Subject: New orange peel grapple for scrap yards

Hello,

We build excavator attachments, and our scrap-yard and quarry customers keep asking for a hydraulic orange peel grapple that the driver can also turn. It will load tangled scrap and broken stone from heaps into containers that are 2.3 m wide inside. Pieces are never the same shape twice, so the grab must hold an uneven lump as firmly as a round one. Fines may fall through.

It should open to at least 1.5 m across the tips and, when closed, bring the tips onto a circle no more than 150 mm across. Each tip should press with at least 10 kN at any opening. Please keep the mass under 950 kg and the length below the suspension pin under 2.1 m. It has to lift or drag free 5 t. Drivers will also knock it sideways against things, whatever the handbook says.

The excavator's link has a 60 mm pin in a fork with 55 mm between its cheeks. Oil comes at 320 bar: 70 L/min to open and close, through two G1/2 connections, and 10 L/min to turn, through two G1/4. We want it closed within 3 s. Turning must be endless both ways, with at least 900 Nm.

It lives outdoors in rain and abrasive dust and gets grease once a day. What wears fastest must be replaceable by a yard welder.

We expect to sell 150 a year at no more than 12,000 euros each. We are a plate and welding shop with our own lathes and mills. Our largest grinder swings 320 mm, and we won't pay for plate press tools made for this one product.

Could you send us a design?

Kind regards,
Head of product, attachments

The designer's answer:

**What it has to survive**

For 5 t dragged out of a heap I add a fifth for jerks and design for 6 t, or 59 kN. With up to 9 kN of own weight, the suspension carries 68 kN. For the sideways knocks I take 10 kN at one tip of the closed grab. That tip hangs more than 1.6 m below the rotator's upper bearing, so the knock will size the rotator more than the lift does.

**Every tine finds its own hold**

One central cylinder with links to all tines is the simple layout, but it stops as soon as the first tine meets a beam, and the others stay in the air. I give each tine its own cylinder and feed them all in parallel. Oil then goes to whichever tine resists least, until all of them bear.

Four tines would stand 960 mm apart, middle to middle, at the widest part of the closed grab; five stand 800 mm apart. With six, the hinge cheeks, whose outer faces are 92 mm from each tine's middle plane, would meet unless the column's flats moved out to 92 / tan 30° = 159 mm. With five the limit is 127 mm, and I put the flats at 128 mm. So there are five tines.

The cylinders stand above the tines and push to close, on a pin outboard of each pivot. A 60 mm bore gives 32 x 2,827 = 90.5 kN. Closed, the arm about the pivot is 142 mm and the tip is 839 mm away: 15.3 kN at the tip. Open, the arm is 189 mm and the tip gets 20 kN. Pulling to close would leave only the ring area round the 40 mm rod, and 8.5 kN, which is too little. A 50 mm bore gives 10.6 kN, with almost nothing left for friction.

A stroke of 195 mm swings the tine 62 degrees. The piston ends the travel both ways, on a cup in the base cap and on the gland, so the frame needs no stops. Fully out, the pins are 709 mm apart, and a 40 mm rod of that length buckles at about 510 kN. The barrel is 75 mm outside. At a 480 bar proof pressure its hoop stress is 219 MPa, and 255 MPa where the bore opens to 62 mm for the gland. S355 yields at 355 MPa; fatigue at the port holes isn't worked out yet.

**Turning without end**

A slewing ring with a pinion would turn endlessly too, but its teeth need sealing from the dust, and the tines' oil still needs a swivel through the middle. I use a vane motor round the spindle that carries both the load and the oil. The spindle stays still and the housing turns with the grab. Torque is 32 x 47 x (69.9² - 63²) = 1,380 Nm before losses. The cam has two opposite lobes; a single one would push sideways on the bearings with about 200 kN.

Two relief cartridges set to 340 bar let the grab slip when a load forces it round. The housing is 280 mm across, which the grinder can swing.

The knock bends the spindle under its head: 10 kN x 1.63 m = 16.3 kNm on a 95 mm seat is 194 MPa, or about 210 MPa with the oil ways taken out. That calls for forged 42CrMo4, quenched and tempered. Lifting adds less than 20 MPa. The 1.5 mm fillet there raises the peak, which must be checked for fatigue before release.

Round the spindle's lower end a distributor passes the oil at any angle. A manifold under it brings ten hose ports down to windows in the column, where a spanner reaches them. Since both hang inside the column, they add nothing to the height.

**Steel that meets the scrap**

A tine cast in one piece would need a large pattern and would be scrapped whole when its point wears. The price aim and the shop's trade settle it: each tine is a welded box of laser-cut 8 mm sides, a rolled 10 mm back and a rolled 15 mm inner strip, all in 450 HB wear plate. Only the tip is cast, in weldable G26CrMo4, with a tang and a weld bevel. A yard welder cuts it off and welds on another, with preheat. With 20 kN square to the tine at its tip, 412 mm below the bend, the box sees about 50 MPa.

The frame is S355 plate, plasma or laser cut: a 30 mm top plate, a column of five 10 mm panels, a hub plate, and cheeks and ears for the pins. Flat panels let cheeks and ears weld on square. A diaphragm ties the cheeks' tops together across the column. Bent 25 mm bars and 6 mm shields make a cage round the cylinders, and a rolled guard travels with each rod. Plates are cut with small pin holes and bored in line after welding, because the heat moves them.

Pins are 42CrMo4, turned, induction hardened and ground; they run in pressed-in bronze bushes. Barrels are honed drawn tube, and rods are ground and chromed. The rotator's ring is turned from hollow bar, its vane slots are broached and ground, and its faces are ground, because end play decides how much the motor leaks. Cam and vanes are ground to each ring for 0.025 to 0.03 mm.

I buy the taper roller bearings, shaft nut, seals, relief cartridges, screws, plugs, keys, hoses and grease nipples.

**Putting it together**

The column is welded round its diaphragm; hub plate, top plate, cheeks, ears and cage follow, then boring and paint. Tines and cylinders are built separately, and each cylinder is proof tested. The rotator is built on its upturned spindle: upper bearing, cover, cam, ring, vanes, base, lower bearing, nut, distributor, manifold. It is lowered into the top plate and screwed down, its relief cartridges go in, and the suspension eye goes on top; then it is tested both ways. Cylinders are pinned to the ears, tines to the hub, rods to the tines. The hoses come last, through the windows.

**Against the brief**

- Opening: met, 1,758 mm across the circle through the tips' centres.
- Tips when closed: met. Their centres lie on a 94 mm circle, and they don't touch.
- Container: met. Open, the grab is 1.9 m across the backs.
- Length below the pin: met, 1.87 m at the lowest point of the swing.
- Mass: about 850 kg by estimate; the first one is to be weighed.
- Tip force: met, 15.3 kN at its lowest, before friction.
- Uneven lumps: met while oil is fed, as every tine then bears. Missed once the valve shuts, until load-holding valves stop a loaded tine pushing its oil to the others.
- Closing: met. Five cylinders take 2.76 L, which is 2.4 s at 70 L/min.
- Turning: endless. I estimate 1,070 Nm after friction, to be tested. At its weakest angle the motor needs about 8 L/min to hold 320 bar, and oil hotter than 50 °C leaks more. Near 60 °C, VG 46 takes all 10 L/min at the 270 bar that 900 Nm needs; hotter oil misses it, so the end play must shrink.
- 5 t load: to be tested. If only two closed tines carry all 59 kN, their cylinders see 158 bar. The highest frame stress I expect is about 195 MPa, at the cheeks' upper weld toes. Their fatigue life is still to be calculated.
- Sideways knocks: missed, unless the link also swings along its pin, which the buyer must say. 10 kN x 1.71 m on the eye's 120 x 50 mm foot gives 341 MPa; S355 this thick yields at 335 MPa. The eye needs stronger steel, such as S690, as well as gussets at its foot: above them it is still 50 mm thick, to fit the fork, and the bending is no less.
- Link and oil connections: met. The eye is 50 mm thick with a 60 mm bore, and the ports are as asked.
- Weather and dust: seals, wipers, guards and grease nipples are provided; to be proved in service.
- Replaceable wear part: met. The tip is cut off and another welded on. A yard welder can hardly weld 42CrMo4 without cracks, so the tip is G26CrMo4, which takes the weld with preheat.
- Shop limits: met. Nothing ground is over 280 mm across, and no plate needs its own press tool.
- Price: not costed; the 12,000 euros must be shown before release. Cut-plate tines, five equal cylinders and catalogue seals and bearings serve it.

Two more weak spots remain. The closed tines span only about 300 litres, which is modest for this opening. And safe holding is missed: the five cylinders share their oil, and the model that follows has no load-holding valves, so a burst hose lets go of the load. I left them out for price, but people may be near a loaded grab. Before release, every cylinder must get a load-holding valve with its own relief, fixed straight to its closing port, and a pilot line to it from the opening port. Where they go has still to be worked out: the closing port's boss comes within about 40 mm of the column, and the hose elbow fills 28 mm of that. They will raise the price.

design.py (build123d, millimetres) builds the pieces and their assembly, and ends with product, the parts list, where each made piece names the folder of its shop programs. Its other words: bodies: what moves as one, the first standing still; joins: how the copies of a body hold; joints: a tree, each at 0 in the pose drawn; stops: copies that meet at the end of a range; loops: pins that close a linkage; followers: pushed along until they touch; springs: their two ends; cables: drawn only; order: each copy with the way it comes from, and how far; show: about six seconds of the product at work; stands: false if it is held, hung or bolted down; mounted: what a wall, door or bench holds; part_of: the larger machine; digs: goes into the ground; carries: the load of its use; yearly: how many are made in a year; spec: the ratings, loads, sizes and flows of such a product; tolerances: datums, sizes and fits that matter, by piece. Part 1 of 2:

FILE: design.py
"""Five-tine hydraulic orange peel grapple with a vane rotator: 6 t, 320 bar; the closed tines span 300 litres."""
from math import acos, asin, atan2, copysign, cos, degrees, hypot, pi, radians, sin, sqrt, tan

from build123d import *

# Heights count from the top face of the top plate; (r, z) is a place in the middle plane of a tine.

# Ratings: bar, newtons. Control valves, the tines' relief valves and supply hoses are the excavator's.
PRESSURE, LOAD_N, TIP_FORCE_N = 320, 59000, 10000

TINES = 5
PITCH = 360 / TINES
PIVOT, UPPER_PIN = (262, -690), (197, -101)
ROD_PIN = (156, 117)  # from the pivot, as are all places on a tine
RETRACTED, STROKE = 514, 195  # pin to pin
CLOSED_BY = (53, 34, 0, 0, 34)
LEAN, HEIGHT, SWIVEL = 16, 1428.5, -30

# Threads: major diameter, pitch, tap drill
M8_FINE, M10, M12, M12_FINE = (8, 1, 7), (10, 1.5, 8.5), (12, 1.75, 10.2), (12, 1.5, 10.5)
M16, M16_FINE, M20_FINE, M24, M24_FINE = (16, 2, 14), (16, 1.5, 14.5), (20, 1.5, 18.5), (24, 3, 21), (24, 2, 22)
M10_CLEAR, M12_CLEAR, M16_CLEAR = 11, 13.5, 17.5
G14, G12 = (13.16, 1.337, 11.8), (20.96, 1.814, 19)  # G1/4 and G1/2 ports, ISO 228
PORT_THREAD = (15, 18)  # G1/4: depth of thread and of drill

# Frame
TOP_T, TOP_CORNER, TOP_HOLE_D = 30, 62, 180
COLUMN_R, PANEL_T = 128, 10  # five-sided column
WINDOW_Z, WINDOW = -400, (70, 300)  # for the hoses and for a spanner on their nuts
HUB_Z, HUB_T, HUB_R, HUB_NOTCH_R, TORCH_HOLE_D = -775, 30, 290, 190, 170
DIAPHRAGM_Z, DIAPHRAGM_T, DRAIN_D = -680, 20, 20
CHEEK_IN, CHEEK_T = 62, 30
CHEEK_OUT = CHEEK_IN + CHEEK_T
EAR_IN, EAR_T, EAR_BOSS_D = 55, 20, 70
EAR_OUT = EAR_IN + EAR_T
KEEPER = (50, 16, 10)

# Cage
BAR_D, BAR_BEND_R, BAR_SKEW = 25, 80, 9
BAR_TOP = (232, 46, -22)
BAR_KNEE, BAR_END = (297, -350), (27, -600)  # in the bar's own plane, from its top
BAR_LEAN = degrees(asin((CHEEK_OUT + BAR_D / 2 - BAR_TOP[1] - BAR_END[0] * sin(radians(BAR_SKEW))) / -BAR_END[1] / cos(radians(BAR_SKEW))))
BAR_SPARE = 20  # cut away by the mitre
SHIELD_T, SHIELD_R, SHIELD_TOP, SHIELD_POINT = 6, 75, -130, -670
SHIELD_EDGE = BAR_D / 2 - 0.25  # from a bar's centre line to the shield's edge

# Tine
BOX_W, SIDE_T, HEEL_R = 110, 8, 58
BACK_CENTRE, BACK_R, BACK_LOW_R, BACK_START, BACK_FLAT, BACK_W, BACK_T = (325, -115), 355, 1250, 102, 15, 130, 10
INNER_CENTRE, INNER_R, INNER_START, INNER_LEG, INNER_W, INNER_T = (348, -180), 202, 110, 195, 116, 15
POCKET_X, POCKET_T, POCKET_R = 255, 6, 15
TUBE_D, TUBE_L = 90, 117
COLLAR_D, COLLAR_FLANGE_D, COLLAR_OUT = 64, 80, 63
TIP_Y, TIP_X = -385, 602
TIP_SECTIONS = ((0, 2.5, 83, 98), (10, 0, 101, 108), (110, -4, 70, 84), (207, -7, 26, 50))  # depth, offset, thickness, width
TANG_SECTIONS = ((-20, 3.5, 75, 90), (0, 3.5, 77, 92))  # it lies against the back strip
SLIP = 0.3  # play of pieces that are set into cut holes for welding

# Pins and bushes
PIVOT_D, PIVOT_HEAD, PIVOT_FLAT, PIVOT_STUD = 50, (72, 10), 28, 40
PIN_D, PIN_HEAD, CAP_T = 40, (54, 8), 10
PIN_PLAY, END_FLOAT = 0.05, 1  # in the seats; nuts and caps bear on the pin, not on the fork
DOWEL, DOWEL_AT, DOWEL_OUT, KEYWAY = (10, 20), 9, 5, (10.3, 25.5)  # under the head of each cylinder pin, against turning
PIVOT_BUSH, EYE_BUSH, BUSH_TIGHT, BUSH_WIDE = (60, 40), 48, 0.08, 0.15  # bored C8; pressed in, they keep 0.13 of play
THRUST_T, WASHER_T = 3, 5
RELIEF_W = 3  # under the heads, for the grinding wheel
GREASE_D, NIPPLE_SEAT_D = 5, 18

# Cylinder, measured along its axis from the upper pin with the rod in
BORE, BARREL_D, ROD_D, ROD_PLAY = 60, 75, 40, 0.12
EYE_R, EYE_T, EYE_FOOT_W, ROD_EYE_L = 42, 40, 56, 74
EYE_ROOM = EYE_T / 2 + 1
BARREL_START, BARREL_END, ROD_END = 58, 420, 66
WELD_BEVEL, ROOT_FACE = 4, 1  # a 60 degree V through the barrel's wall, backed by the cap's spigot
CAP_FLOOR, CAP_SPIGOT_END, CUP_D, CUP_BORE, CUP_HOLE_D = 62, 68, 56, 44, 12
PISTON_START, PISTON_L = 100, 45
PISTON_END = PISTON_START + PISTON_L
PISTON_BORE = M24[0] + 0.04  # 24 F7 on the rod's h7 stud, so that its O-ring isn't pressed into the gap
GLAND_START, GLAND_END, GLAND_BORE, GLAND_SEAT_AT = PISTON_END + STROKE, 432, 62, 372
GLAND_THREAD, GLAND_MINOR, GLAND_THREAD_L = (65, 1.5), 63.4, 24
PORTS, PORT_D, PORT_H, PORT_HOLE_D, PORT_SPIGOT_L = (85, GLAND_START + 11), 24, 22, 14, 5
PISTON_SEAL_AT, BAND_AT, BAND_W, BAND_T, PISTON_ORING_AT = 112, 131, 15, 1.5, 130
GLAND_ORING_AT, ROD_SEAL_AT, WIPER_AT = 380, 404, 427
SPANNER_R, SPANNER_D = 31, 6
GUARD_D, GUARD_T, GUARD_FROM, GUARD_L, GUARD_WRAP = 108, 5, 77, 277, 255
SHOE_T, SHOE_PLAY, SHOE_WRAP = 10, 2, 205
STRAP_W, STRAP_T, STRAP_FROM, STRAP_TO, TONGUE_W, TONGUE_FROM = 46, 10, 52, 149, 32, 22  # from the rod pin
PAD_FROM, STRAP_SCREWS = 27, (38, 63)
ROD_SHOULDER, ROD_STUD, STUD_RUNOUT = RETRACTED - ROD_EYE_L, 30, 4

# Seal housings to ISO 5597, the wiper's to ISO 6195 A
SEAL_DEPTH, SEAL_GROOVE_W, SEAL_LIP_W, SEAL_SQUEEZE = 5, 8, 3, 0.8
WIPER_D, WIPER_GROOVE_W, WIPER_MOUTH_D, WIPER_H = 48, 5, 45.5, 8
CORD, CORD_DEPTH, CORD_GROOVE_W = 3, 2.4, 4
GLAND_GROOVE_D, BACKUP_T = GLAND_BORE - 2 * CORD_DEPTH, 1.4  # a back-up ring shuts the gap on the air side of the gland's O-ring
SCARF_ANGLE, SCARF_W = 30, 0.2
LEAD_D, LEAD_L = 3, 4  # cones of 20 degrees lead the seals on

# Suspension: the eye takes a 60 mm pin
LUG_W, LUG_H, LUG_T, LUG_BORE, LUG_BORE_H, LUG_CORNER = 120, 183, 50, 60, 126, 20
LUG_HOLES_R, LUG_HOLE_D = 44, 8
EYE_PLATE, EYE_SCREWS, EYE_SCREW_R = (320, 230, 30), 10, 92

# Rotator
HOUSING_D, RING_Z, COVER_Z, COVER_TOP, NECK_D, NECK_TOP = 280, 25, 92, 120, 200, 129
HEAD_D, HEAD_Z, HEAD_TOP, PORT_Z = 228, 132, 175, 153
VALVE_SKEW, VALVE_REACH, NIPPLE_ANGLE, NIPPLE_Z = 10, 87, 216, 147  # each relief valve points at a motor way
CAVITY_L, VALVE_NOSE_D, GALLERY_MOUTH = 58, 14, (95, -54)  # the valve maker's cavity, and the drilling that joins the two
RIM_HOLE_ANGLE, RIM_HOLE_Z, RIM_HOLE_D = 170, 112, 8
HOUSING_SCREWS, CLAMP_R, CLAMP_SEAT = 12, 99, 13  # from below, between the vane slots, so that the motor's covers stay flat
MOUNT_R, MOUNT_SEAT = 125, 104  # as many from above, into the top plate
SPIGOT_D, SPIGOT_H, FOOT_D, FOOT_Z = 270, 10, 176, -32
SEAM = 0.2  # the ring's skirts stand clear: its two ground faces alone set the motor's end play
FACE_GROOVE_R, LOOP_TIP_R, LOOP_R = 77, 102, 12  # middle of the groove in each of these faces: close to the bore, with a loop round each slot
MOTOR_Z, MOTOR_TOP, MOTOR_PLAY = RING_Z + SPIGOT_H, COVER_Z - SPIGOT_H, 0.03  # cam and vanes are ground as a set to their ring, for 0.025 to 0.03 of play
MOTOR_H = MOTOR_TOP - MOTOR_Z - MOTOR_PLAY
MOTOR_R, CAM_LOW_R, CAM_BORE, CAM_BLEND, CREST_PLAY = 70, 63, 85, 20, 0.1  # two lobes, 270 cm3 a turn
CAM_PORTS, CAM_PORT_D, SCALLOP_R, SCALLOP_AT = ((45, 70), (135, 47)), 8, 20, 80  # angle and height
VANES, VANE_L, VANE_T, VANE_PLAY, SLOT_R = 6, 23, 12, 0.06, 94  # the slots are ground to H7
VANE_EDGE_R, VANE_GROOVE, VANE_FEED_AT, VANE_FEED_D = 3.5, (3, 1.5), 12, 4
SPRING_D, SPRING_WIRE, SPRING_COILS, SPRING_FREE = 7.5, 0.9, 9, 25
SPRING_POCKET, SPRING_ZS, VENT_D = (8, 14), (12, 35), 2.5
KEY, KEY_SEAT, KEY_ANGLES = (22, 14, 45), 9, (0, 180)  # DIN 6885
KEY_SLOT = (KEY[2] + 0.04, KEY[0] + 0.04)
UPPER_BEARING, UPPER_BEARING_Z, UPPER_CAGE_ROOM = (95, 130, 23), 107, (121, 5)  # 32919 and its abutment sizes Da, Ca
LOWER_BEARING, LOWER_BEARING_Z, LOWER_CAGE_ROOM = (80, 125, 29), 10, (114, 6)  # 32016 likewise
BEARING_EDGE, BASE_NIPPLE_ANGLE, BASE_NIPPLE_Z = 1.5, 66.5, 17
BEARING_TIGHT = 0.04  # n6 on the spindle, P7 in the housing
NUT_Z, NUT_THREAD, NUT_H = LOWER_BEARING_Z - LOWER_BEARING[2], (75, 2), 18
COVER_TRACK_D, COVER_SEAL_Z, BASE_SEAL_Z, DUST_SEAL = 90, 92, 26, (146, 3)
JOURNAL_D, SPINDLE_END, DISTRIBUTOR_END, DISTRIBUTOR_SCREW_R = 70, -125, -132, 76
SWIVEL_SEAL_ZS, OIL_GROOVE = (-51, -83, -115), (84, 12)
OIL_WAYS, FEED_R, FEED_D, FEED_SEAT_D = ((-67, 18), (-99, 198)), 60, 12, 20  # close and open: height of groove, angle of feed
WEEP_ZS, WEEP_ANGLE = (-37, -126), 288  # spent grease and oil that passes a seal drain into the column
TINE_WAY_R, MOTOR_WAY_R, GREASE_WAY_R, PLUG_L = 22, 27, 60, 10
PLUG_COLLAR_DS, PLUG_COLLAR_H, COLLAR_PLUG_L = {M12_FINE: 17, M16_FINE: 21}, 4.5, 10.5  # DIN 908, on a 1.5 mm sealing ring

# Manifold: it brings the hose nuts down to the windows
MANIFOLD_D, FLANGE_Z, CROSS_Z, FLATS_Z, MANIFOLD_END, FLATS_R = 110, -172, -158, -256, -312, 52
TIERS = ((0, -270), (29, -297))  # close and open: radius of the way down, height of the five ports

ON_Z = (Align.CENTER, Align.CENTER, Align.MIN)


def polar(r, angle, centre=(0, 0)):
    return centre[0] + r * cos(radians(angle)), centre[1] + r * sin(radians(angle))


def half_section(*points):
    """The face to revolve about Z, from (diameter, z) corners."""
    return Face(Wire.make_polygon([(d / 2, 0, z) for d, z in points]))


def groove(d0, d1, z, width):
    revolve(half_section((d0, z - width / 2), (d1, z - width / 2), (d1, z + width / 2), (d0, z + width / 2)), Axis.Z, mode=Mode.SUBTRACT)


def hole(at, along, d, depth, thread=None, thread_l=0, seat=None, sink=None):
    """A drilled hole. thread: its size; seat: diameter of the spot face that ends at its mouth; sink: of its countersink."""
    return dict(at=Vector(at), along=Vector(along).normalized(), d=d, depth=depth, thread=thread, thread_l=thread_l, seat=seat, sink=sink)


def tapped(at, along, thread, thread_l, depth, seat=None):
    return hole(at, along, thread[2], depth, thread, thread_l, seat)


def plugged(at, along, thread, depth, seat=None):
    return tapped(at, along, thread, PLUG_L + 3, depth, seat)


def counterbored(at, along, thread, depth):
    """An oil way whose collar plug lies flush with the face."""
    return plugged(Vector(at) + Vector(along) * PLUG_COLLAR_H, along, thread, depth - PLUG_COLLAR_H, PLUG_COLLAR_DS[thread] + 1)


def drill(holes):
    """Cuts holes, each with its 118 degree point, into the piece that is being built."""
    for h in holes:
        d, depth = h["d"], h["depth"]
        wall = [(h["thread"][0], 0), (h["thread"][0], h["thread_l"]), (d, h["thread_l"])] if h["thread"] else [(d, 0)]
        if h["sink"]:
            wall = [(h["sink"], 0), (d, (h["sink"] - d) / 2)]
        mouth = [(0, -20), (h["seat"], -20), (h["seat"], 0)] if h["seat"] else [(0, -4), (wall[0][0], -4)]
        place = Plane(h["at"], z_dir=h["along"])
        revolve(place * half_section(*mouth, *wall, (d, depth), (0, depth + 0.3 * d)), Axis(h["at"], h["along"]), mode=Mode.SUBTRACT)


def round_corners(sketch, radii):
    for place, radius in radii.items():
        fillet(sketch.vertices().sort_by_distance((*place, 0))[0], radius)


def rims(part, z):
    return part.edges().filter_by(GeomType.CIRCLE).filter_by_position(Axis.Z, z - 0.01, z + 0.01).sort_by(SortBy.RADIUS)


def keyway(centre, length):
    with Locations(centre):
        Box(KEYWAY[1], KEYWAY[0], length, align=(Align.MIN, Align.CENTER, Align.MIN), mode=Mode.SUBTRACT)


def make_sleeve(bore, outside, length, edge=0):
    with BuildPart() as sleeve:
        Cylinder(outside / 2, length, align=ON_Z)
        Hole(bore / 2)
        if edge:
            chamfer([rims(sleeve, z)[-1] for z in (0, length)], edge)
    return sleeve.part


DOWN, UP = (0, 0, -1), (0, 0, 1)

# ---------------------------------------------------------------- frame

MOUNT_HOLES = [polar(MOUNT_R, k * 360 / HOUSING_SCREWS) for k in range(HOUSING_SCREWS)]
CLAMP_HOLES = [polar(CLAMP_R, (k + 0.5) * 360 / HOUSING_SCREWS) for k in range(HOUSING_SCREWS)]
TOP_PLATE_HOLES = [tapped((*p, TOP_T), DOWN, M12, 20, 24) for p in MOUNT_HOLES]


def all_round(points):
    """The corners of one fifth, repeated for each tine."""
    return [polar(hypot(r, t), degrees(atan2(t, r)) + k * PITCH) for k in range(TINES) for r, t in points]


def make_top_plate():
    edge = lambda t: (BAR_TOP[0] + (BAR_TOP[1] - abs(t)) * tan(radians(BAR_SKEW)), t)
    with BuildPart() as plate:
        with BuildSketch():
            Polygon(*all_round([edge(-TOP_CORNER), edge(0), edge(TOP_CORNER)]), align=None)
            Circle(TOP_HOLE_D / 2, mode=Mode.SUBTRACT)
        extrude(amount=TOP_T)
        drill(TOP_PLATE_HOLES)
    return plate.part


def make_column_panel():
    with BuildPart() as panel:
        with BuildSketch():
            with Locations((0, (HUB_Z - TOP_T) / 2)):
                Rectangle(2 * (COLUMN_R - PANEL_T) * tan(radians(PITCH / 2)), -HUB_Z - TOP_T)
            with Locations((0, WINDOW_Z)):
                SlotOverall(WINDOW[1], WINDOW[0], rotation=90, mode=Mode.SUBTRACT)
        extrude(amount=PANEL_T)
    return panel.part


def make_hub_plate():
    half = [(HUB_NOTCH_R, CHEEK_IN), (HUB_R, CHEEK_IN), (HUB_R, CHEEK_OUT)]
    with BuildPart() as plate:
        with BuildSketch() as star:
            Polygon(*all_round([(r, -t) for r, t in half[::-1]] + half), align=None)
            fillet([v for v in star.vertices() if hypot(v.X, v.Y) < HUB_R], 12)
            Circle(TORCH_HOLE_D / 2, mode=Mode.SUBTRACT)
        extrude(amount=HUB_T)
    return plate.part


def make_diaphragm():
    """Ties the tops of the cheeks together across the column, and keeps scrap from the hoses."""
    with BuildPart() as plate:
        with BuildSketch():
            RegularPolygon(COLUMN_R - PANEL_T, TINES, major_radius=False, rotation=PITCH / 2)
            Circle(DRAIN_D / 2, mode=Mode.SUBTRACT)
        extrude(amount=DIAPHRAGM_T)
    return plate.part


def make_cheek():
    nose, peak, throat = (368, -680), (292, -572), (180, -665)
    with BuildPart() as cheek:
        with BuildSketch() as outline:
            Polygon((COLUMN_R, HUB_Z), (HUB_R, HUB_Z), nose, peak, throat, (COLUMN_R, throat[1]), align=None)
            round_corners(outline, {nose: 60, peak: 20, throat: 30})
        extrude(amount=CHEEK_T)
        with Locations(PIVOT):
            Hole(PIVOT_D / 2)
    return cheek.part


def make_ear():
    nose, throat, foot = (272, -118), (162, -222), -280
    with BuildPart() as ear:
        with BuildSketch() as outline:
            Polygon((COLUMN_R, foot), (throat[0], foot), throat, nose, (220, -TOP_T), (COLUMN_R, -TOP_T), align=None)
            round_corners(outline, {nose: 60, throat: 50, (throat[0], foot): 15})
        extrude(amount=EAR_T)
        with Locations(UPPER_PIN):
            Hole(PIN_D / 2)
        keyway(UPPER_PIN, EAR_T)
    return ear.part


def make_ear_boss():
    return make_sleeve(PIN_D, EAR_BOSS_D, EAR_IN - EYE_ROOM, 1)


def make_keeper():
    with BuildPart() as keeper:
        with BuildSketch():
            RectangleRounded(*KEEPER[:2], 2)
        extrude(amount=KEEPER[2])
    return keeper.part


# ---------------------------------------------------------------- cage

def bar_place(side):
    r, t, z = BAR_TOP
    return Pos(r, side * t, z) * Rot(Z=side * BAR_SKEW) * Rot(X=90 + side * BAR_LEAN)


def bar_flank(side, offset):
    """A plane beside a cage bar, that far toward its tine, or if negative toward its shield."""
    middle = Plane(bar_place(side))
    return Plane(middle.origin + middle.z_dir * side * offset, z_dir=middle.z_dir * side * offset)


BAR_CORNERS = [Vector(BAR_KNEE).normalized() * -BAR_SPARE, Vector(BAR_KNEE), Vector(BAR_END)]
BAR_PATH = FilletPolyline(*BAR_CORNERS, radius=BAR_BEND_R)
CROSS_BAR_AT = (bar_place(1) * Pos(BAR_PATH.edges().filter_by(GeomType.CIRCLE)[0] @ 0.5)).position


def make_cage_bar():
    with BuildPart() as bar:
        with BuildSketch(Plane(BAR_CORNERS[0], z_dir=BAR_CORNERS[1])):
            Circle(BAR_D / 2)
        sweep(path=BAR_PATH)
        Box(4 * BAR_D, 4 * BAR_D, 2 * BAR_D, align=(Align.MAX, Align.CENTER, Align.CENTER), mode=Mode.SUBTRACT)
    return bar.part


def make_cross_bar():
    with BuildPart() as bar:
        with Locations((CROSS_BAR_AT.X, 0, CROSS_BAR_AT.Z)):
            Cylinder(BAR_D / 2, 2 * CROSS_BAR_AT.Y, rotation=(90, 0, 0))
        for side in (1, -1):
            split(bisect_by=bar_flank(side, BAR_D / 2))
    return bar.part


def shield_corners():
    """Top, knee and point of a shield's inner face, which lies on the centre lines of its two bars."""
    top, knee, end = [Vector(p.X, 0, p.Z) for p in ((Rot(Z=-PITCH / 2) * bar_place(1) * Pos(c)).position for c in BAR_CORNERS)]
    at_height = lambda p, z: knee + (p - knee) * ((z - knee.Z) / (p.Z - knee.Z))
    return at_height(top, SHIELD_TOP), knee, at_height(end, SHIELD_POINT)


def shield_faces():
    """Upper flat, bend and lower flat of a shield's inner face, trimmed to the two bars."""
    faces = [Face.extrude(edge.moved(Pos(Y=-HUB_R)), (0, 2 * HUB_R, 0)) for edge in FilletPolyline(*shield_corners(), radius=SHIELD_R).edges()]
    for side in (1, -1):
        faces = [face.split(Plane(Rot(Z=-side * PITCH / 2) * bar_flank(side, -SHIELD_EDGE).location)) for face in faces]
    return faces


def make_shield():
    faces = shield_faces()
    with BuildPart() as shield:
        for face in faces:
            thicken(face, SHIELD_T if face.normal_at().X > 0 else -SHIELD_T)
    return shield.part


# ---------------------------------------------------------------- tine

BACK_LOW_CENTRE = (BACK_CENTRE[0] + BACK_R - BACK_LOW_R, BACK_CENTRE[1] - BACK_FLAT)
BACK_END = degrees(asin((BACK_LOW_CENTRE[1] - TIP_Y) / BACK_LOW_R))
POCKET_TOP = BACK_CENTRE[1] + sqrt((BACK_R - BACK_T) ** 2 - (BACK_CENTRE[0] - POCKET_X) ** 2)


def back_line(inset):
    """The back of the tine, or a line that far inside it."""
    high, low = CenterArc(BACK_CENTRE, BACK_R - inset, BACK_START, -BACK_START), CenterArc(BACK_LOW_CENTRE, BACK_LOW_R - inset, 0, -BACK_END)
    return [high, Line(high @ 1, low @ 0), low]


def inner_line(inset):
    """The face that bears on the load, or a line that far behind it."""
    arc = CenterArc(INNER_CENTRE, INNER_R + inset, INNER_START, -INNER_START)
    return [Line(arc @ 0 - (arc % 0) * INNER_LEG, arc @ 0), arc, Line(arc @ 1, ((arc @ 1).X, TIP_Y))]


def make_tine_side():
    throat, shoulder = (95, 92), (124, 160)
    with BuildPart() as side:
        with BuildSketch() as outline:
            with BuildLine():
                back, inner = back_line(BACK_T), inner_line(INNER_T)
                heel = CenterArc((0, 0), HEEL_R, 110, 170)
                Polyline(heel @ 0, throat, shoulder, back[0] @ 0)
                Polyline(back[2] @ 1, ((back[2] @ 1).X, TIP_Y), inner[2] @ 1)
                Line(heel @ 1, inner[0] @ 0)
            make_face()
            round_corners(outline, {throat: 25, shoulder: 45})
            Circle((TUBE_D + SLIP) / 2, mode=Mode.SUBTRACT)
            with Locations(ROD_PIN):
                Circle((COLLAR_D + SLIP) / 2, mode=Mode.SUBTRACT)
        extrude(amount=SIDE_T)
    return side.part

def make_strip(line, thickness, width, taper_y):
    """A rolled strip that narrows from taper_y to the width of the tip."""
    with BuildPart() as strip:
        with BuildSketch():
            with BuildLine():
                face, rear = line(0), line(thickness)
                Line(face[0] @ 0, rear[0] @ 0)
                Line(face[-1] @ 1, rear[-1] @ 1)
            make_face()
        extrude(amount=width / 2, both=True)
        for side in (1, -1):
            split(bisect_by=Plane((0, TIP_Y, side * BOX_W / 2), z_dir=(0, (width - BOX_W) / 2, side * (TIP_Y - taper_y))))
    return strip.part


def make_back_strip():
    return make_strip(back_line, BACK_T, BACK_W, BACK_LOW_CENTRE[1])


def make_inner_strip():
    return make_strip(inner_line, INNER_T, INNER_W, INNER_CENTRE[1])

POCKET_LEGS = (POCKET_X + POCKET_T, POCKET_TOP - TUBE_D / 2)


def make_pocket_plate():
    """A strip with one square bend; its outer corner is the origin."""
    (x, y), t = POCKET_LEGS, POCKET_T
    with BuildPart() as plate:
        with BuildSketch() as section:
            Polygon((0, 0), (0, y), (-t, y), (-t, t), (-x, t), (-x, 0), align=None)
            round_corners(section, {(0, 0): POCKET_R + t, (-t, t): POCKET_R})
        extrude(amount=BOX_W / 2 - SIDE_T, both=True)
    return plate.part


HEEL_CORNER = inner_line(INNER_T)[0] @ 0
HEEL_PLACE = Rot(Z=degrees(atan2(HEEL_CORNER.Y, HEEL_CORNER.X))) * Pos(X=TUBE_D / 2) * Rot(X=-90)


def make_heel_plate():
    with BuildPart() as plate:  # shuts the box against water, from the pivot tube to the inner strip
        with BuildSketch():
            Rectangle(HEEL_CORNER.length - TUBE_D / 2, BOX_W - 2 * SIDE_T, align=(Align.MIN, Align.CENTER))
        extrude(amount=POCKET_T)
    return plate.part


def make_pivot_tube():
    return make_sleeve(PIVOT_BUSH[0], TUBE_D, TUBE_L, 0.5)


def make_collar():
    length, flange = COLLAR_OUT - EYE_ROOM, COLLAR_OUT - BOX_W / 2
    with BuildPart() as collar:
        Cylinder(COLLAR_D / 2, length, align=ON_Z)
        with Locations((0, 0, length - flange)):
            Cylinder(COLLAR_FLANGE_D / 2, flange, align=ON_Z)
        Hole(PIN_D / 2)
        chamfer([rims(collar, z)[-1] for z in (0, length)], 2)
        keyway((0, 0), length)
    return collar.part


def make_tip():
    """The tang enters the tine and backs the seam; the bevel below it is filled flush with weld."""
    with BuildPart() as tip:
        for sections in (TIP_SECTIONS, TANG_SECTIONS):
            for depth, offset, thickness, width in sections:
                with BuildSketch(Plane((offset, 0, -depth))):
                    RectangleRounded(thickness, width, 8)
            loft(ruled=True)
        fillet(tip.faces().sort_by(Axis.Z)[0].edges(), 6)
    return tip.part


# ---------------------------------------------------------------- pins and bushes

PIVOT_L, UPPER_PIN_L, ROD_PIN_L = [2 * out + END_FLOAT for out in (CHEEK_OUT, EAR_OUT, COLLAR_OUT)]
GREASE_AT = CHEEK_OUT - TUBE_L / 2 + PIVOT_BUSH[1] + 4
PIVOT_PIN_HOLES = [tapped((0, 0, -PIVOT_HEAD[1]), UP, M8_FINE, 9, GREASE_AT + PIVOT_HEAD[1] + 3),
                   hole((0, -PIVOT_D / 2, GREASE_AT), (0, 1, 0), GREASE_D, PIVOT_D / 2)]


def make_pivot_pin():
    (head_d, head_t), d, length = PIVOT_HEAD, PIVOT_D - PIN_PLAY, PIVOT_L
    with BuildPart() as pin:
        revolve(half_section((0, -head_t), (head_d, -head_t), (head_d, 0), (d, 0), (d, length), (M24[0], length),
                             (M24[0], length + PIVOT_STUD), (0, length + PIVOT_STUD)), Axis.Z)
        chamfer([rims(pin, z)[-1] for z in (-head_t, length, length + PIVOT_STUD)], 2)
        groove(d - 1, d + 1, RELIEF_W / 2, RELIEF_W)
        split(bisect_by=Plane((0, -PIVOT_FLAT, 0), z_dir=(0, 1, 0)))
        drill(PIVOT_PIN_HOLES)
    return pin.part


DOWEL_HOLE = hole((PIN_D / 2, 0, DOWEL_AT), (-1, 0, 0), DOWEL[0], DOWEL[1] - DOWEL_OUT + 2)


def cap_screw_hole(length):
    return tapped((0, 0, length), DOWN, M12, 24, 29)


def make_pin(length):
    (head_d, head_t), d = PIN_HEAD, PIN_D - PIN_PLAY
    with BuildPart() as pin:
        revolve(half_section((0, -head_t), (head_d, -head_t), (head_d, 0), (d, 0), (d, length), (0, length)), Axis.Z)
        chamfer([rims(pin, z)[-1] for z in (-head_t, length)], 2)
        groove(d - 1, d + 1, RELIEF_W / 2, RELIEF_W)
        drill([cap_screw_hole(length), DOWEL_HOLE])
    return pin.part


def make_upper_pin():
    return make_pin(UPPER_PIN_L)


def make_rod_pin():
    return make_pin(ROD_PIN_L)


def make_pin_cap():
    with BuildPart() as cap:
        Cylinder(PIN_HEAD[0] / 2, CAP_T, align=ON_Z)
        chamfer(rims(cap, CAP_T), 2)
        with Locations((0, 0, CAP_T)):
            CounterSinkHole(M12_CLEAR / 2, 27 / 2, counter_sink_angle=90)  # ISO 10642 M12
    return cap.part


def make_pivot_bush():
    return make_sleeve(PIVOT_D + BUSH_WIDE, PIVOT_BUSH[0] + BUSH_TIGHT, PIVOT_BUSH[1], 1)


EYE_BUSH_HOLES = [hole((0, EYE_BUSH / 2, EYE_T / 2), (0, -1, 0), GREASE_D, 6)]


def make_eye_bush():
    with BuildPart() as bush:
        add(make_sleeve(PIN_D + BUSH_WIDE, EYE_BUSH + BUSH_TIGHT, EYE_T, 1))
        groove(PIN_D - 1, PIN_D + 2, EYE_T / 2, 6)
        drill(EYE_BUSH_HOLES)
    return bush.part


def make_thrust_washer():
    return make_sleeve(PIVOT_D + 0.5, TUBE_D, THRUST_T)


# ---------------------------------------------------------------- cylinder

EYE_NIPPLE_HOLE = tapped((0, EYE_R - 4, EYE_T / 2), (0, -1, 0), M8_FINE, 9, 17, NIPPLE_SEAT_D)
ROD_EYE_HOLE = tapped((ROD_EYE_L - STUD_RUNOUT, 0, EYE_T / 2), (-1, 0, 0), M24_FINE, 29, 32, 25)  # blind, so that the bush is backed all round
PAD_HOLES = [tapped((x, GUARD_D / 2, EYE_T / 2), (0, -1, 0), M10, 18, 21) for x in STRAP_SCREWS]


def make_cylinder_eye(shank, pad=None, holes=()):
    """pad: the height of the face that carries the guard."""
    back = [(shank, pad), (PAD_FROM, pad)] if pad else [(shank, EYE_FOOT_W / 2)]
    with BuildPart() as eye:
        with BuildSketch():
            with BuildLine():
                crown = CenterArc((0, 0), EYE_R, 65, 230)
                Polyline(crown @ 1, (shank, -EYE_FOOT_W / 2), *back, crown @ 0)
            make_face()
        extrude(amount=EYE_T)
        Hole(EYE_BUSH / 2)
        drill(holes)
    return eye.part


def make_base_eye():
    return make_cylinder_eye(EYE_R, holes=[EYE_NIPPLE_HOLE])


def make_rod_eye():
    return make_cylinder_eye(ROD_EYE_L, GUARD_D / 2, [EYE_NIPPLE_HOLE, ROD_EYE_HOLE, *PAD_HOLES])


WELD_ROOT_D = BORE + 2 * ROOT_FACE
CUP_HOLE = hole((0, -CUP_D / 2, PORTS[0]), (0, 1, 0), CUP_HOLE_D, CUP_D + 1)


def make_base_cap():
    """Its cup reaches over the piston nut; the piston lands on the rim and stops the tine when it is open."""
    spigot = BORE - 0.2
    with BuildPart() as cap:
        revolve(half_section((0, EYE_R), (BARREL_D, EYE_R), (BARREL_D, BARREL_START - WELD_BEVEL), (WELD_ROOT_D, BARREL_START), (spigot, BARREL_START),
                             (spigot, CAP_SPIGOT_END), (CUP_D, CAP_SPIGOT_END + 2), (CUP_D, PISTON_START), (CUP_BORE, PISTON_START),
                             (CUP_BORE, CAP_FLOOR), (0, CAP_FLOOR)), Axis.Z)
        chamfer(rims(cap, EYE_R), 2)
        drill([CUP_HOLE])
    return cap.part


BARREL_HOLES = [hole((0, -BARREL_D / 2, s), (0, 1, 0), PORT_HOLE_D, 12) for s in PORTS]
HONED_END = GLAND_START - 3


def make_barrel():
    """The gland's bore runs past the rod-side port, so the piston seal goes in clear of its edge."""
    thread_d, runout = GLAND_THREAD[0], BARREL_END - GLAND_THREAD_L - 5
    with BuildPart() as barrel:
        revolve(half_section((BORE, BARREL_START), (WELD_ROOT_D, BARREL_START), (BARREL_D, BARREL_START + WELD_BEVEL), (BARREL_D, BARREL_END),
                             (thread_d, BARREL_END), (thread_d, runout), (GLAND_MINOR, runout), (GLAND_BORE, runout - LEAD_L),
                             (GLAND_BORE, HONED_END + LEAD_L), (BORE, HONED_END)), Axis.Z)
        groove(GLAND_BORE, thread_d + 0.5, runout + 2.5, 5)
        drill(BARREL_HOLES)
    return barrel.part


PORT_HOLES = [tapped((0, 0, PORT_H), DOWN, G14, *PORT_THREAD), hole((0, 0, PORT_H), DOWN, 8, PORT_H + PORT_SPIGOT_L + 1)]


def make_port_boss():
    spigot = PORT_HOLE_D - 0.1
    with BuildPart() as boss:
        revolve(half_section((0, -PORT_SPIGOT_L), (spigot, -PORT_SPIGOT_L), (spigot, 0), (PORT_D, 0), (PORT_D, PORT_H), (0, PORT_H)), Axis.Z)
        chamfer(rims(boss, PORT_H), 1)
        drill(PORT_HOLES)
    return boss.part


def make_rod():
    """The eye goes on first, and holds the rod while the piston nut is tightened."""
    d, stud, end = ROD_D - ROD_PLAY, M24[0], ROD_SHOULDER + ROD_STUD
    with BuildPart() as rod:
        revolve(half_section((0, ROD_END), (stud, ROD_END), (stud, PISTON_END), (d - LEAD_D, PISTON_END), (d, PISTON_END + LEAD_L), (d, ROD_SHOULDER),
                             (stud, ROD_SHOULDER), (stud, end), (0, end)), Axis.Z)
        chamfer([rims(rod, z)[-1] for z in (ROD_END, end)], 2)
        chamfer(rims(rod, ROD_SHOULDER)[-1], 1)
    return rod.part


def make_piston():
    with BuildPart() as piston:
        with Locations((0, 0, PISTON_START)):
            add(make_sleeve(PISTON_BORE, BORE - 0.4, PISTON_L, 1))
        chamfer(rims(piston, PISTON_END)[0], 1)
        groove(BORE - 2 * SEAL_DEPTH, BORE, PISTON_SEAL_AT, SEAL_GROOVE_W)
        groove(BORE - 2 * BAND_T, BORE, BAND_AT, BAND_W + 0.2)
        groove(M24[0], M24[0] + 2 * CORD_DEPTH, PISTON_ORING_AT, CORD_GROOVE_W)
    return piston.part


GLAND_HOLES = [hole((x, 0, GLAND_END), DOWN, SPANNER_D, 6) for x in (SPANNER_R, -SPANNER_R)]


def make_gland():
    nose, seat, thread_d, start = BORE - 8, GLAND_BORE - 0.1, GLAND_THREAD[0], BARREL_END - GLAND_THREAD_L + 1
    with BuildPart() as gland:
        revolve(half_section((ROD_D, GLAND_START), (nose, GLAND_START), (nose, GLAND_SEAT_AT), (seat, GLAND_SEAT_AT), (seat, start), (thread_d, start),
                             (thread_d, BARREL_END), (BARREL_D, BARREL_END), (BARREL_D, GLAND_END), (WIPER_MOUTH_D, GLAND_END),
                             (WIPER_MOUTH_D, WIPER_AT), (ROD_D, WIPER_AT)), Axis.Z)
        chamfer([rims(gland, z)[-1] for z in (GLAND_START, GLAND_SEAT_AT, start, GLAND_END)], 1)
        groove(GLAND_BORE + 0.5, thread_d + 1, BARREL_END - 2.5, 5)
        groove(GLAND_GROOVE_D, GLAND_BORE, GLAND_ORING_AT + BACKUP_T / 2, CORD_GROOVE_W + BACKUP_T)
        groove(ROD_D - 1, ROD_D + 2 * SEAL_DEPTH, ROD_SEAL_AT, SEAL_GROOVE_W)
        groove(ROD_D - 1, WIPER_D, WIPER_AT, WIPER_GROOVE_W)
        drill(GLAND_HOLES)
    return gland.part


def make_guard():
    """Open toward the column, where the ports pass, and wide enough to go over the barrel from the side."""
    with BuildPart() as guard:
        revolve(half_section((GUARD_D - 2 * GUARD_T, 0), (GUARD_D, 0), (GUARD_D, GUARD_L), (GUARD_D - 2 * GUARD_T, GUARD_L)), Axis.Z, GUARD_WRAP)
    return guard.part


def make_guard_shoe():
    """Passes a knock on the guard's free end to the barrel, before the strap yields."""
    bore, outside = BARREL_D + 2 * SHOE_PLAY, GUARD_D - 2 * GUARD_T - SLIP
    with BuildPart() as shoe:
        revolve(half_section((bore, 0), (outside, 0), (outside, SHOE_T), (bore, SHOE_T)), Axis.Z, SHOE_WRAP)
    return shoe.part


STRAP_HOLES = [hole((x, 0, STRAP_T), DOWN, M10_CLEAR, STRAP_T + 1, sink=22.4) for x in STRAP_SCREWS]  # ISO 10642 M10


def make_guard_strap():
    half = [(TONGUE_FROM, TONGUE_W / 2), (STRAP_FROM - 7, TONGUE_W / 2), (STRAP_FROM, STRAP_W / 2), (STRAP_TO, STRAP_W / 2)]
    with BuildPart() as strap:
        with BuildSketch():
            Polygon(*[(x, -y) for x, y in half], *half[::-1], align=None)
        extrude(amount=STRAP_T)
        drill(STRAP_HOLES)
    return strap.part


# ---------------------------------------------------------------- suspension and rotator

LUG_HOLES = [hole((*polar(LUG_HOLES_R, a, (0, LUG_BORE_H)), LUG_T), DOWN, LUG_HOLE_D, 16) for a in (30, 150, 270)]
EYE_SCREW_PLACES = [polar(EYE_SCREW_R, 90 + k * 360 / EYE_SCREWS) for k in range(EYE_SCREWS)]
EYE_PLATE_HOLES = [hole((*p, EYE_PLATE[2]), DOWN, M16_CLEAR, EYE_PLATE[2] + 1) for p in EYE_SCREW_PLACES]


def make_eye():
    with BuildPart() as eye:
        with BuildSketch() as outline:
            Rectangle(LUG_W, LUG_H, align=(Align.CENTER, Align.MIN))
            fillet(outline.vertices().group_by(Axis.Y)[-1], LUG_CORNER)
        extrude(amount=LUG_T)
        with Locations((0, LUG_BORE_H)):
            Hole(LUG_BORE / 2)
        drill(LUG_HOLES)
    return eye.part


def make_eye_plate():
    with BuildPart() as plate:
        with BuildSketch():
            RectangleRounded(*EYE_PLATE[:2], 20)
        extrude(amount=EYE_PLATE[2])
        drill(EYE_PLATE_HOLES)
    return plate.part


def radial(r, angle, z):
    """Mouth and direction of a hole that points at the axis."""
    return (*polar(r, angle), z), (*polar(-1, angle), 0)


PORT_FACE, MOTOR_PORT_FACE, NIPPLE_FACE = HEAD_D / 2 - 3, HEAD_D / 2 - 6, HEAD_D / 2 - 2
TINE_WAYS = [(TINE_WAY_R, 0), (-TINE_WAY_R, 0)]
MOTOR_WAYS, VALVE_WAYS = [[polar(MOTOR_WAY_R, angle + half) for angle, _ in CAM_PORTS] for half in (0, 180)]
HALF_WAY = (HEAD_TOP - SPINDLE_END) / 2 + 2
VALVE_ANGLES = (270 - VALVE_SKEW, 270 + VALVE_SKEW)
VALVE_MOUTHS = [((*polar(VALVE_REACH, a, p), PORT_Z), (*polar(-1, a), 0)) for a, p in zip(VALVE_ANGLES, VALVE_WAYS)]
SPINDLE_HOLES = [
    *[tapped((*p, HEAD_TOP), DOWN, M16, 29, 33) for p in EYE_SCREW_PLACES],
    *[plugged((*p, z), way, M16_FINE, HALF_WAY) for p in TINE_WAYS for z, way in ((HEAD_TOP, DOWN), (SPINDLE_END, UP))],
    *[plugged((*p, HEAD_TOP), DOWN, M12_FINE, HEAD_TOP - z) for p, (_, z) in zip(MOTOR_WAYS + VALVE_WAYS, 2 * CAM_PORTS)],
    *[tapped(*radial(PORT_FACE, a, PORT_Z), G12, 17, 22, 30) for a in (0, 180)],
    *[hole(*radial(PORT_FACE, a, PORT_Z), 12, PORT_FACE - TINE_WAY_R) for a in (0, 180)],
    *[hole(*radial(JOURNAL_D / 2, a, z), 10, JOURNAL_D / 2 - TINE_WAY_R, sink=13) for a, (z, _) in zip((0, 180), OIL_WAYS)],
    *[tapped((x, MOTOR_PORT_FACE, PORT_Z), (0, -1, 0), G14, *PORT_THREAD, 24) for x, _ in MOTOR_WAYS],
    *[hole((x, MOTOR_PORT_FACE, PORT_Z), (0, -1, 0), 8, MOTOR_PORT_FACE - y) for x, y in MOTOR_WAYS],
    *[hole(*radial(CAM_BORE / 2, a, z), CAM_PORT_D, CAM_BORE + 1) for a, z in CAM_PORTS],
    # Oil that one relief valve lets go crosses the gallery, and passes the other's check into the second motor way
    *[h for mouth in VALVE_MOUTHS for h in (tapped(*mouth, M20_FINE, 16, CAVITY_L, 30), hole(*mouth, VALVE_NOSE_D, VALVE_REACH))],
    counterbored((*GALLERY_MOUTH, PORT_Z), (-1, 0, 0), M12_FINE, 120),
    tapped(*radial(NIPPLE_FACE, NIPPLE_ANGLE, NIPPLE_Z), M8_FINE, 9, NIPPLE_FACE - GREASE_WAY_R, NIPPLE_SEAT_D),
    plugged((*polar(GREASE_WAY_R, NIPPLE_ANGLE), HEAD_TOP), DOWN, M12_FINE, 16),
    hole((*polar(GREASE_WAY_R, NIPPLE_ANGLE), HEAD_TOP), DOWN, GREASE_D, HEAD_TOP - HEAD_Z + 1),
]
KEY_Z, NUT_THREAD_ZS = (MOTOR_Z + MOTOR_TOP) / 2, (NUT_Z - NUT_H - 3, NUT_Z + 3)
SPINDLE_SEATS = ((JOURNAL_D - 0.15, SPINDLE_END, NUT_THREAD_ZS[0]),  # diameter, from, to
                 (LOWER_BEARING[0] + BEARING_TIGHT, NUT_THREAD_ZS[1], MOTOR_Z + 0.5), (CAM_BORE - 0.04, MOTOR_Z + 0.5, MOTOR_TOP + 0.5),
                 (COVER_TRACK_D, MOTOR_TOP + 0.5, UPPER_BEARING_Z - LEAD_L),
                 (UPPER_BEARING[0] + BEARING_TIGHT, UPPER_BEARING_Z - LEAD_L, UPPER_BEARING_Z + UPPER_BEARING[2]))
SEAT_LINES = [[(d - LEAD_D * lead, start), (d, start + LEAD_L * lead), (d, end)] for (d, start, end), lead in zip(SPINDLE_SEATS, (1, 1, 0.25, 1, 1))]

def make_spindle():
    thread_d, (thread_z, seat_z), shoulder_d, shoulder_z = NUT_THREAD[0], NUT_THREAD_ZS, UPPER_BEARING[0] + 12, SPINDLE_SEATS[-1][2]
    journal, lower_seat, cam_seat, track, upper_seat = SEAT_LINES
    with BuildPart() as spindle:
        revolve(half_section((0, SPINDLE_END), *journal, (thread_d, thread_z), (thread_d, seat_z), *lower_seat, *cam_seat, *track, *upper_seat,
                             (shoulder_d, shoulder_z), (shoulder_d + 6, HEAD_Z), (HEAD_D, HEAD_Z), (HEAD_D, HEAD_TOP), (0, HEAD_TOP)), Axis.Z)
        chamfer([rims(spindle, z)[-1] for z in (thread_z, HEAD_Z, HEAD_TOP)], 1.5)
        fillet(rims(spindle, shoulder_z)[0], BEARING_EDGE)
        groove(thread_d - 3, thread_d + 1, seat_z - 2, 4)
        with BuildSketch(*[Plane.XZ.rotated((0, 0, a)).offset(CAM_BORE / 2 - KEY_SEAT) for a in KEY_ANGLES]):
            with Locations((0, KEY_Z)):
                SlotOverall(*KEY_SLOT, rotation=90)
        extrude(amount=KEY[1], mode=Mode.SUBTRACT)
        drill(SPINDLE_HOLES)
    return spindle.part


CREST_R = MOTOR_R - CREST_PLAY

CAM_HOLES = [hole(*radial(CAM_LOW_R, a + half, z - MOTOR_Z), CAM_PORT_D, CAM_LOW_R - CAM_BORE / 2 + 2) for a, z in CAM_PORTS for half in (0, 180)]
SCALLOPS = [(*polar(SCALLOP_AT, a + half), z - MOTOR_Z) for a, z in CAM_PORTS for half in (0, 180)]
KEYWAY_TO = CAM_BORE / 2 - KEY_SEAT + KEY[1] + 0.4


def cam_outline(crest_r=CREST_R):
    """Each lobe and each low arc spans a vane pitch between its ports, so that a vane always seals there."""
    low = 90 - 180 / VANES
    crest = low - degrees(acos(CAM_LOW_R / crest_r))
    with BuildSketch() as outline:
        with BuildLine():
            for half in (0, 180):
                lobe, hollow = CenterArc((0, 0), crest_r, half - crest, 2 * crest), CenterArc((0, 0), CAM_LOW_R, half + low, 360 / VANES)
                Line(lobe @ 1, hollow @ 0)
                Line(hollow @ 1, -(lobe @ 0))
        make_face()
        fillet([v for v in outline.vertices() if hypot(v.X, v.Y) > CAM_LOW_R + 1], CAM_BLEND)
    return outline.sketch


def make_cam():
    with BuildPart() as cam:
        extrude(cam_outline(), MOTOR_H)
        Hole(CAM_BORE / 2)
        Box(KEY_SLOT[1], 2 * KEYWAY_TO, MOTOR_H, align=ON_Z, mode=Mode.SUBTRACT)
        with Locations(*SCALLOPS):
            Cylinder(SCALLOP_R, CAM_PORT_D + 2, mode=Mode.SUBTRACT)
        drill(CAM_HOLES)
    return cam.part


VANE_HOLES = [*[hole((VANE_L, 0, z), (-1, 0, 0), d, depth) for d, depth in (SPRING_POCKET, (VENT_D, VANE_L + 1)) for z in SPRING_ZS],
              *[hole((VANE_FEED_AT, VANE_T / 2, z), (0, -1, 0), VANE_FEED_D, VANE_T + 1) for z in SPRING_ZS]]


def vane_outline(stock=0):
    with BuildSketch() as outline:
        with Locations((VANE_L, 0)):
            Rectangle(VANE_L + stock, VANE_T - VANE_PLAY + 2 * stock, align=(Align.MAX, Align.CENTER))
        fillet(outline.vertices().group_by(Axis.X)[0], VANE_EDGE_R + 3 * stock)
    return outline.sketch


def make_vane():
    """Two lips seal on the cam; the vents between them let the oil behind the vane in and out.
    The load shuts the cross holes against the slot's low-pressure wall; their other ends lead the working pressure behind the vane."""
    with BuildPart() as vane:
        extrude(vane_outline(), MOTOR_H)
        Box(2 * VANE_GROOVE[1], VANE_GROOVE[0], MOTOR_H, align=ON_Z, mode=Mode.SUBTRACT)
        drill(VANE_HOLES)
    return vane.part


def spring_length(nose_r):
    return SLOT_R - nose_r - VANE_L + SPRING_POCKET[1]


def make_vane_spring(nose_r=CAM_LOW_R):
    return make_sleeve(SPRING_D - 2 * SPRING_WIRE, SPRING_D, spring_length(nose_r))


def make_lobe_spring():
    return make_vane_spring(CREST_R)  # the same spring, under its own name where it sits shorter behind a lobe


SPIGOT, PILOT_D, PILOT_TOP = SPIGOT_D - 0.08, LOWER_BEARING[1] - 0.1, FOOT_Z + SPIGOT_H
UPPER_CUP_SEAT, LOWER_CUP_SEAT = UPPER_BEARING[1] - BEARING_TIGHT, LOWER_BEARING[1] - BEARING_TIGHT
COVER_HOLES = [*[hole((*p, MOUNT_SEAT), DOWN, M12_CLEAR, MOUNT_SEAT - MOTOR_TOP + 1, seat=20) for p in MOUNT_HOLES],
               *[tapped((*p, MOTOR_TOP), UP, M12, 27, 30) for p in CLAMP_HOLES]]
RIM_HOLE = hole(*radial(HOUSING_D / 2, RIM_HOLE_ANGLE, RIM_HOLE_Z), RIM_HOLE_D, RIM_HOLE_D)
RING_HOLES = [hole((*p, MOTOR_TOP), DOWN, M12_CLEAR, MOTOR_TOP - MOTOR_Z + 1) for p in MOUNT_HOLES + CLAMP_HOLES]
DISTRIBUTOR_SCREWS = [polar(DISTRIBUTOR_SCREW_R, (k + 0.5) * PITCH) for k in range(TINES)]
BASE_HOLES = [*[hole((*p, 0), UP, M12_CLEAR, MOTOR_Z + 1) for p in MOUNT_HOLES],
              *[hole((*p, CLAMP_SEAT), UP, M12_CLEAR, MOTOR_Z - CLAMP_SEAT + 1, seat=20) for p in CLAMP_HOLES],
              *[tapped((*p, FOOT_Z), UP, M10, 23, 27) for p in DISTRIBUTOR_SCREWS]]
# The lower bearing is greased from above; the grease leaves by the upper weep hole
BASE_GREASE_HOLE = tapped(*radial(HOUSING_D / 2, BASE_NIPPLE_ANGLE, BASE_NIPPLE_Z), M8_FINE, 9, (HOUSING_D - LOWER_CAGE_ROOM[0]) / 2 + 5)
FEEDS = [polar(FEED_R, angle) for _, angle in OIL_WAYS]
NUT_ROOM_D = 104
DISTRIBUTOR_HOLES = [*[hole((*p, DISTRIBUTOR_END), UP, M10_CLEAR, FOOT_Z - DISTRIBUTOR_END + 1) for p in DISTRIBUTOR_SCREWS],
                     *[counterbored(*radial(FOOT_D / 2, angle, z), M16_FINE, (FOOT_D - OIL_GROOVE[0]) / 2 + 1) for z, angle in OIL_WAYS],
                     *[hole((*p, DISTRIBUTOR_END), UP, FEED_D, z - DISTRIBUTOR_END) for p, (z, _) in zip(FEEDS, OIL_WAYS)],
                     *[hole(*radial(FOOT_D / 2, WEEP_ANGLE, z), GREASE_D, (FOOT_D - d) / 2 + 1) for z, d in zip(WEEP_ZS, (NUT_ROOM_D, JOURNAL_D))]]
OUTLETS = [radial(FLATS_R, k * PITCH + side * PITCH / 4, z) for k in range(TINES) for side, (_, z) in zip((1, -1), TIERS)]
MANIFOLD_HOLES = [*[hole((*p, DISTRIBUTOR_END), DOWN, M10_CLEAR, DISTRIBUTOR_END - FLANGE_Z + 1) for p in DISTRIBUTOR_SCREWS],
                  *[hole((*p, DISTRIBUTOR_END - CORD_DEPTH), DOWN, FEED_D, DISTRIBUTOR_END - CORD_DEPTH - CROSS_Z, seat=FEED_SEAT_D) for p in FEEDS],
                  *[h for (_, angle), (r, z) in zip(OIL_WAYS, TIERS) for h in (
                      counterbored((*polar(r, angle), DISTRIBUTOR_END), DOWN, M16_FINE, DISTRIBUTOR_END - z),
                      counterbored(*radial(FOOT_D / 2, angle, CROSS_Z), M16_FINE, FOOT_D / 2 - r))],
                  *[h for mouth in OUTLETS for h in (tapped(*mouth, G14, *PORT_THREAD), hole(*mouth, 8, FLATS_R))]]


def make_rotator_cover():
    bore, cup, z, (room_d, room_h), (dust_d, dust_h) = COVER_TRACK_D + 0.2, UPPER_CUP_SEAT, UPPER_BEARING_Z, UPPER_CAGE_ROOM, DUST_SEAL
    with BuildPart() as cover:
        revolve(half_section((bore, MOTOR_TOP), (SPIGOT, MOTOR_TOP), (SPIGOT, COVER_Z), (HOUSING_D, COVER_Z), (HOUSING_D, COVER_TOP),
                             (NECK_D, COVER_TOP), (NECK_D, NECK_TOP), (dust_d, NECK_TOP), (dust_d, NECK_TOP - dust_h), (cup, NECK_TOP - dust_h),
                             (cup, z), (room_d, z), (room_d, z - room_h), (bore, z - room_h)), Axis.Z)
        chamfer([rims(cover, h)[-1] for h in (MOTOR_TOP, COVER_Z, COVER_TOP, NECK_TOP)], 1)
        groove(COVER_TRACK_D, COVER_TRACK_D + 2 * SEAL_DEPTH, COVER_SEAL_Z, SEAL_GROOVE_W)
        drill([*COVER_HOLES, RIM_HOLE])
    return cover.part


RING_ENDS = (RING_Z + SEAM, COVER_Z - SEAM)


def face_groove_line(outward=0):
    """The middle of the groove for a housing O-ring, or a line that far outside it."""
    with BuildSketch() as outline:
        Circle(FACE_GROOVE_R + outward)
        for k in range(VANES // 2):
            SlotOverall(2 * (LOOP_TIP_R + outward), 2 * (LOOP_R + outward), rotation=k * 360 / VANES)
        fillet([v for v in outline.vertices() if hypot(v.X, v.Y) < FACE_GROOVE_R + CORD_GROOVE_W], LOOP_R - outward)
    return outline.face().outer_wire()


def make_rotator_ring():
    bottom, top = RING_ENDS
    track = Face(face_groove_line(CORD_GROOVE_W / 2), [face_groove_line(-CORD_GROOVE_W / 2)])
    with BuildPart() as ring:
        revolve(half_section((2 * MOTOR_R, MOTOR_Z), (SPIGOT_D, MOTOR_Z), (SPIGOT_D, bottom), (HOUSING_D, bottom), (HOUSING_D, top),
                             (SPIGOT_D, top), (SPIGOT_D, MOTOR_TOP), (2 * MOTOR_R, MOTOR_TOP)), Axis.Z)
        chamfer(rims(ring, bottom) + rims(ring, top), 1)
        with PolarLocations(SLOT_R / 2, VANES):
            Box(SLOT_R, VANE_T, COVER_Z, align=ON_Z, mode=Mode.SUBTRACT)
        extrude([Pos(Z=z) * track for z in (MOTOR_Z, MOTOR_TOP)], CORD_DEPTH, both=True, mode=Mode.SUBTRACT)
        drill(RING_HOLES)
    return ring.part


def make_rotator_base():
    shaft, cup, z, (room_d, room_h) = LOWER_BEARING[0], LOWER_CUP_SEAT, LOWER_BEARING_Z, LOWER_CAGE_ROOM
    with BuildPart() as base:
        revolve(half_section((cup, FOOT_Z), (FOOT_D, FOOT_Z), (FOOT_D, 0), (HOUSING_D, 0), (HOUSING_D, RING_Z), (SPIGOT, RING_Z), (SPIGOT, MOTOR_Z),
                             (shaft + 0.2, MOTOR_Z), (shaft + 0.2, z + room_h), (room_d, z + room_h), (room_d, z), (cup, z)), Axis.Z)
        chamfer([*rims(base, FOOT_Z), *[rims(base, h)[-1] for h in (RING_Z, MOTOR_Z)]], 1)
        chamfer(rims(base, 0)[-1], 3)
        groove(shaft, shaft + 2 * SEAL_DEPTH, BASE_SEAL_Z, SEAL_GROOVE_W)
        drill([*BASE_HOLES, BASE_GREASE_HOLE])
    return base.part
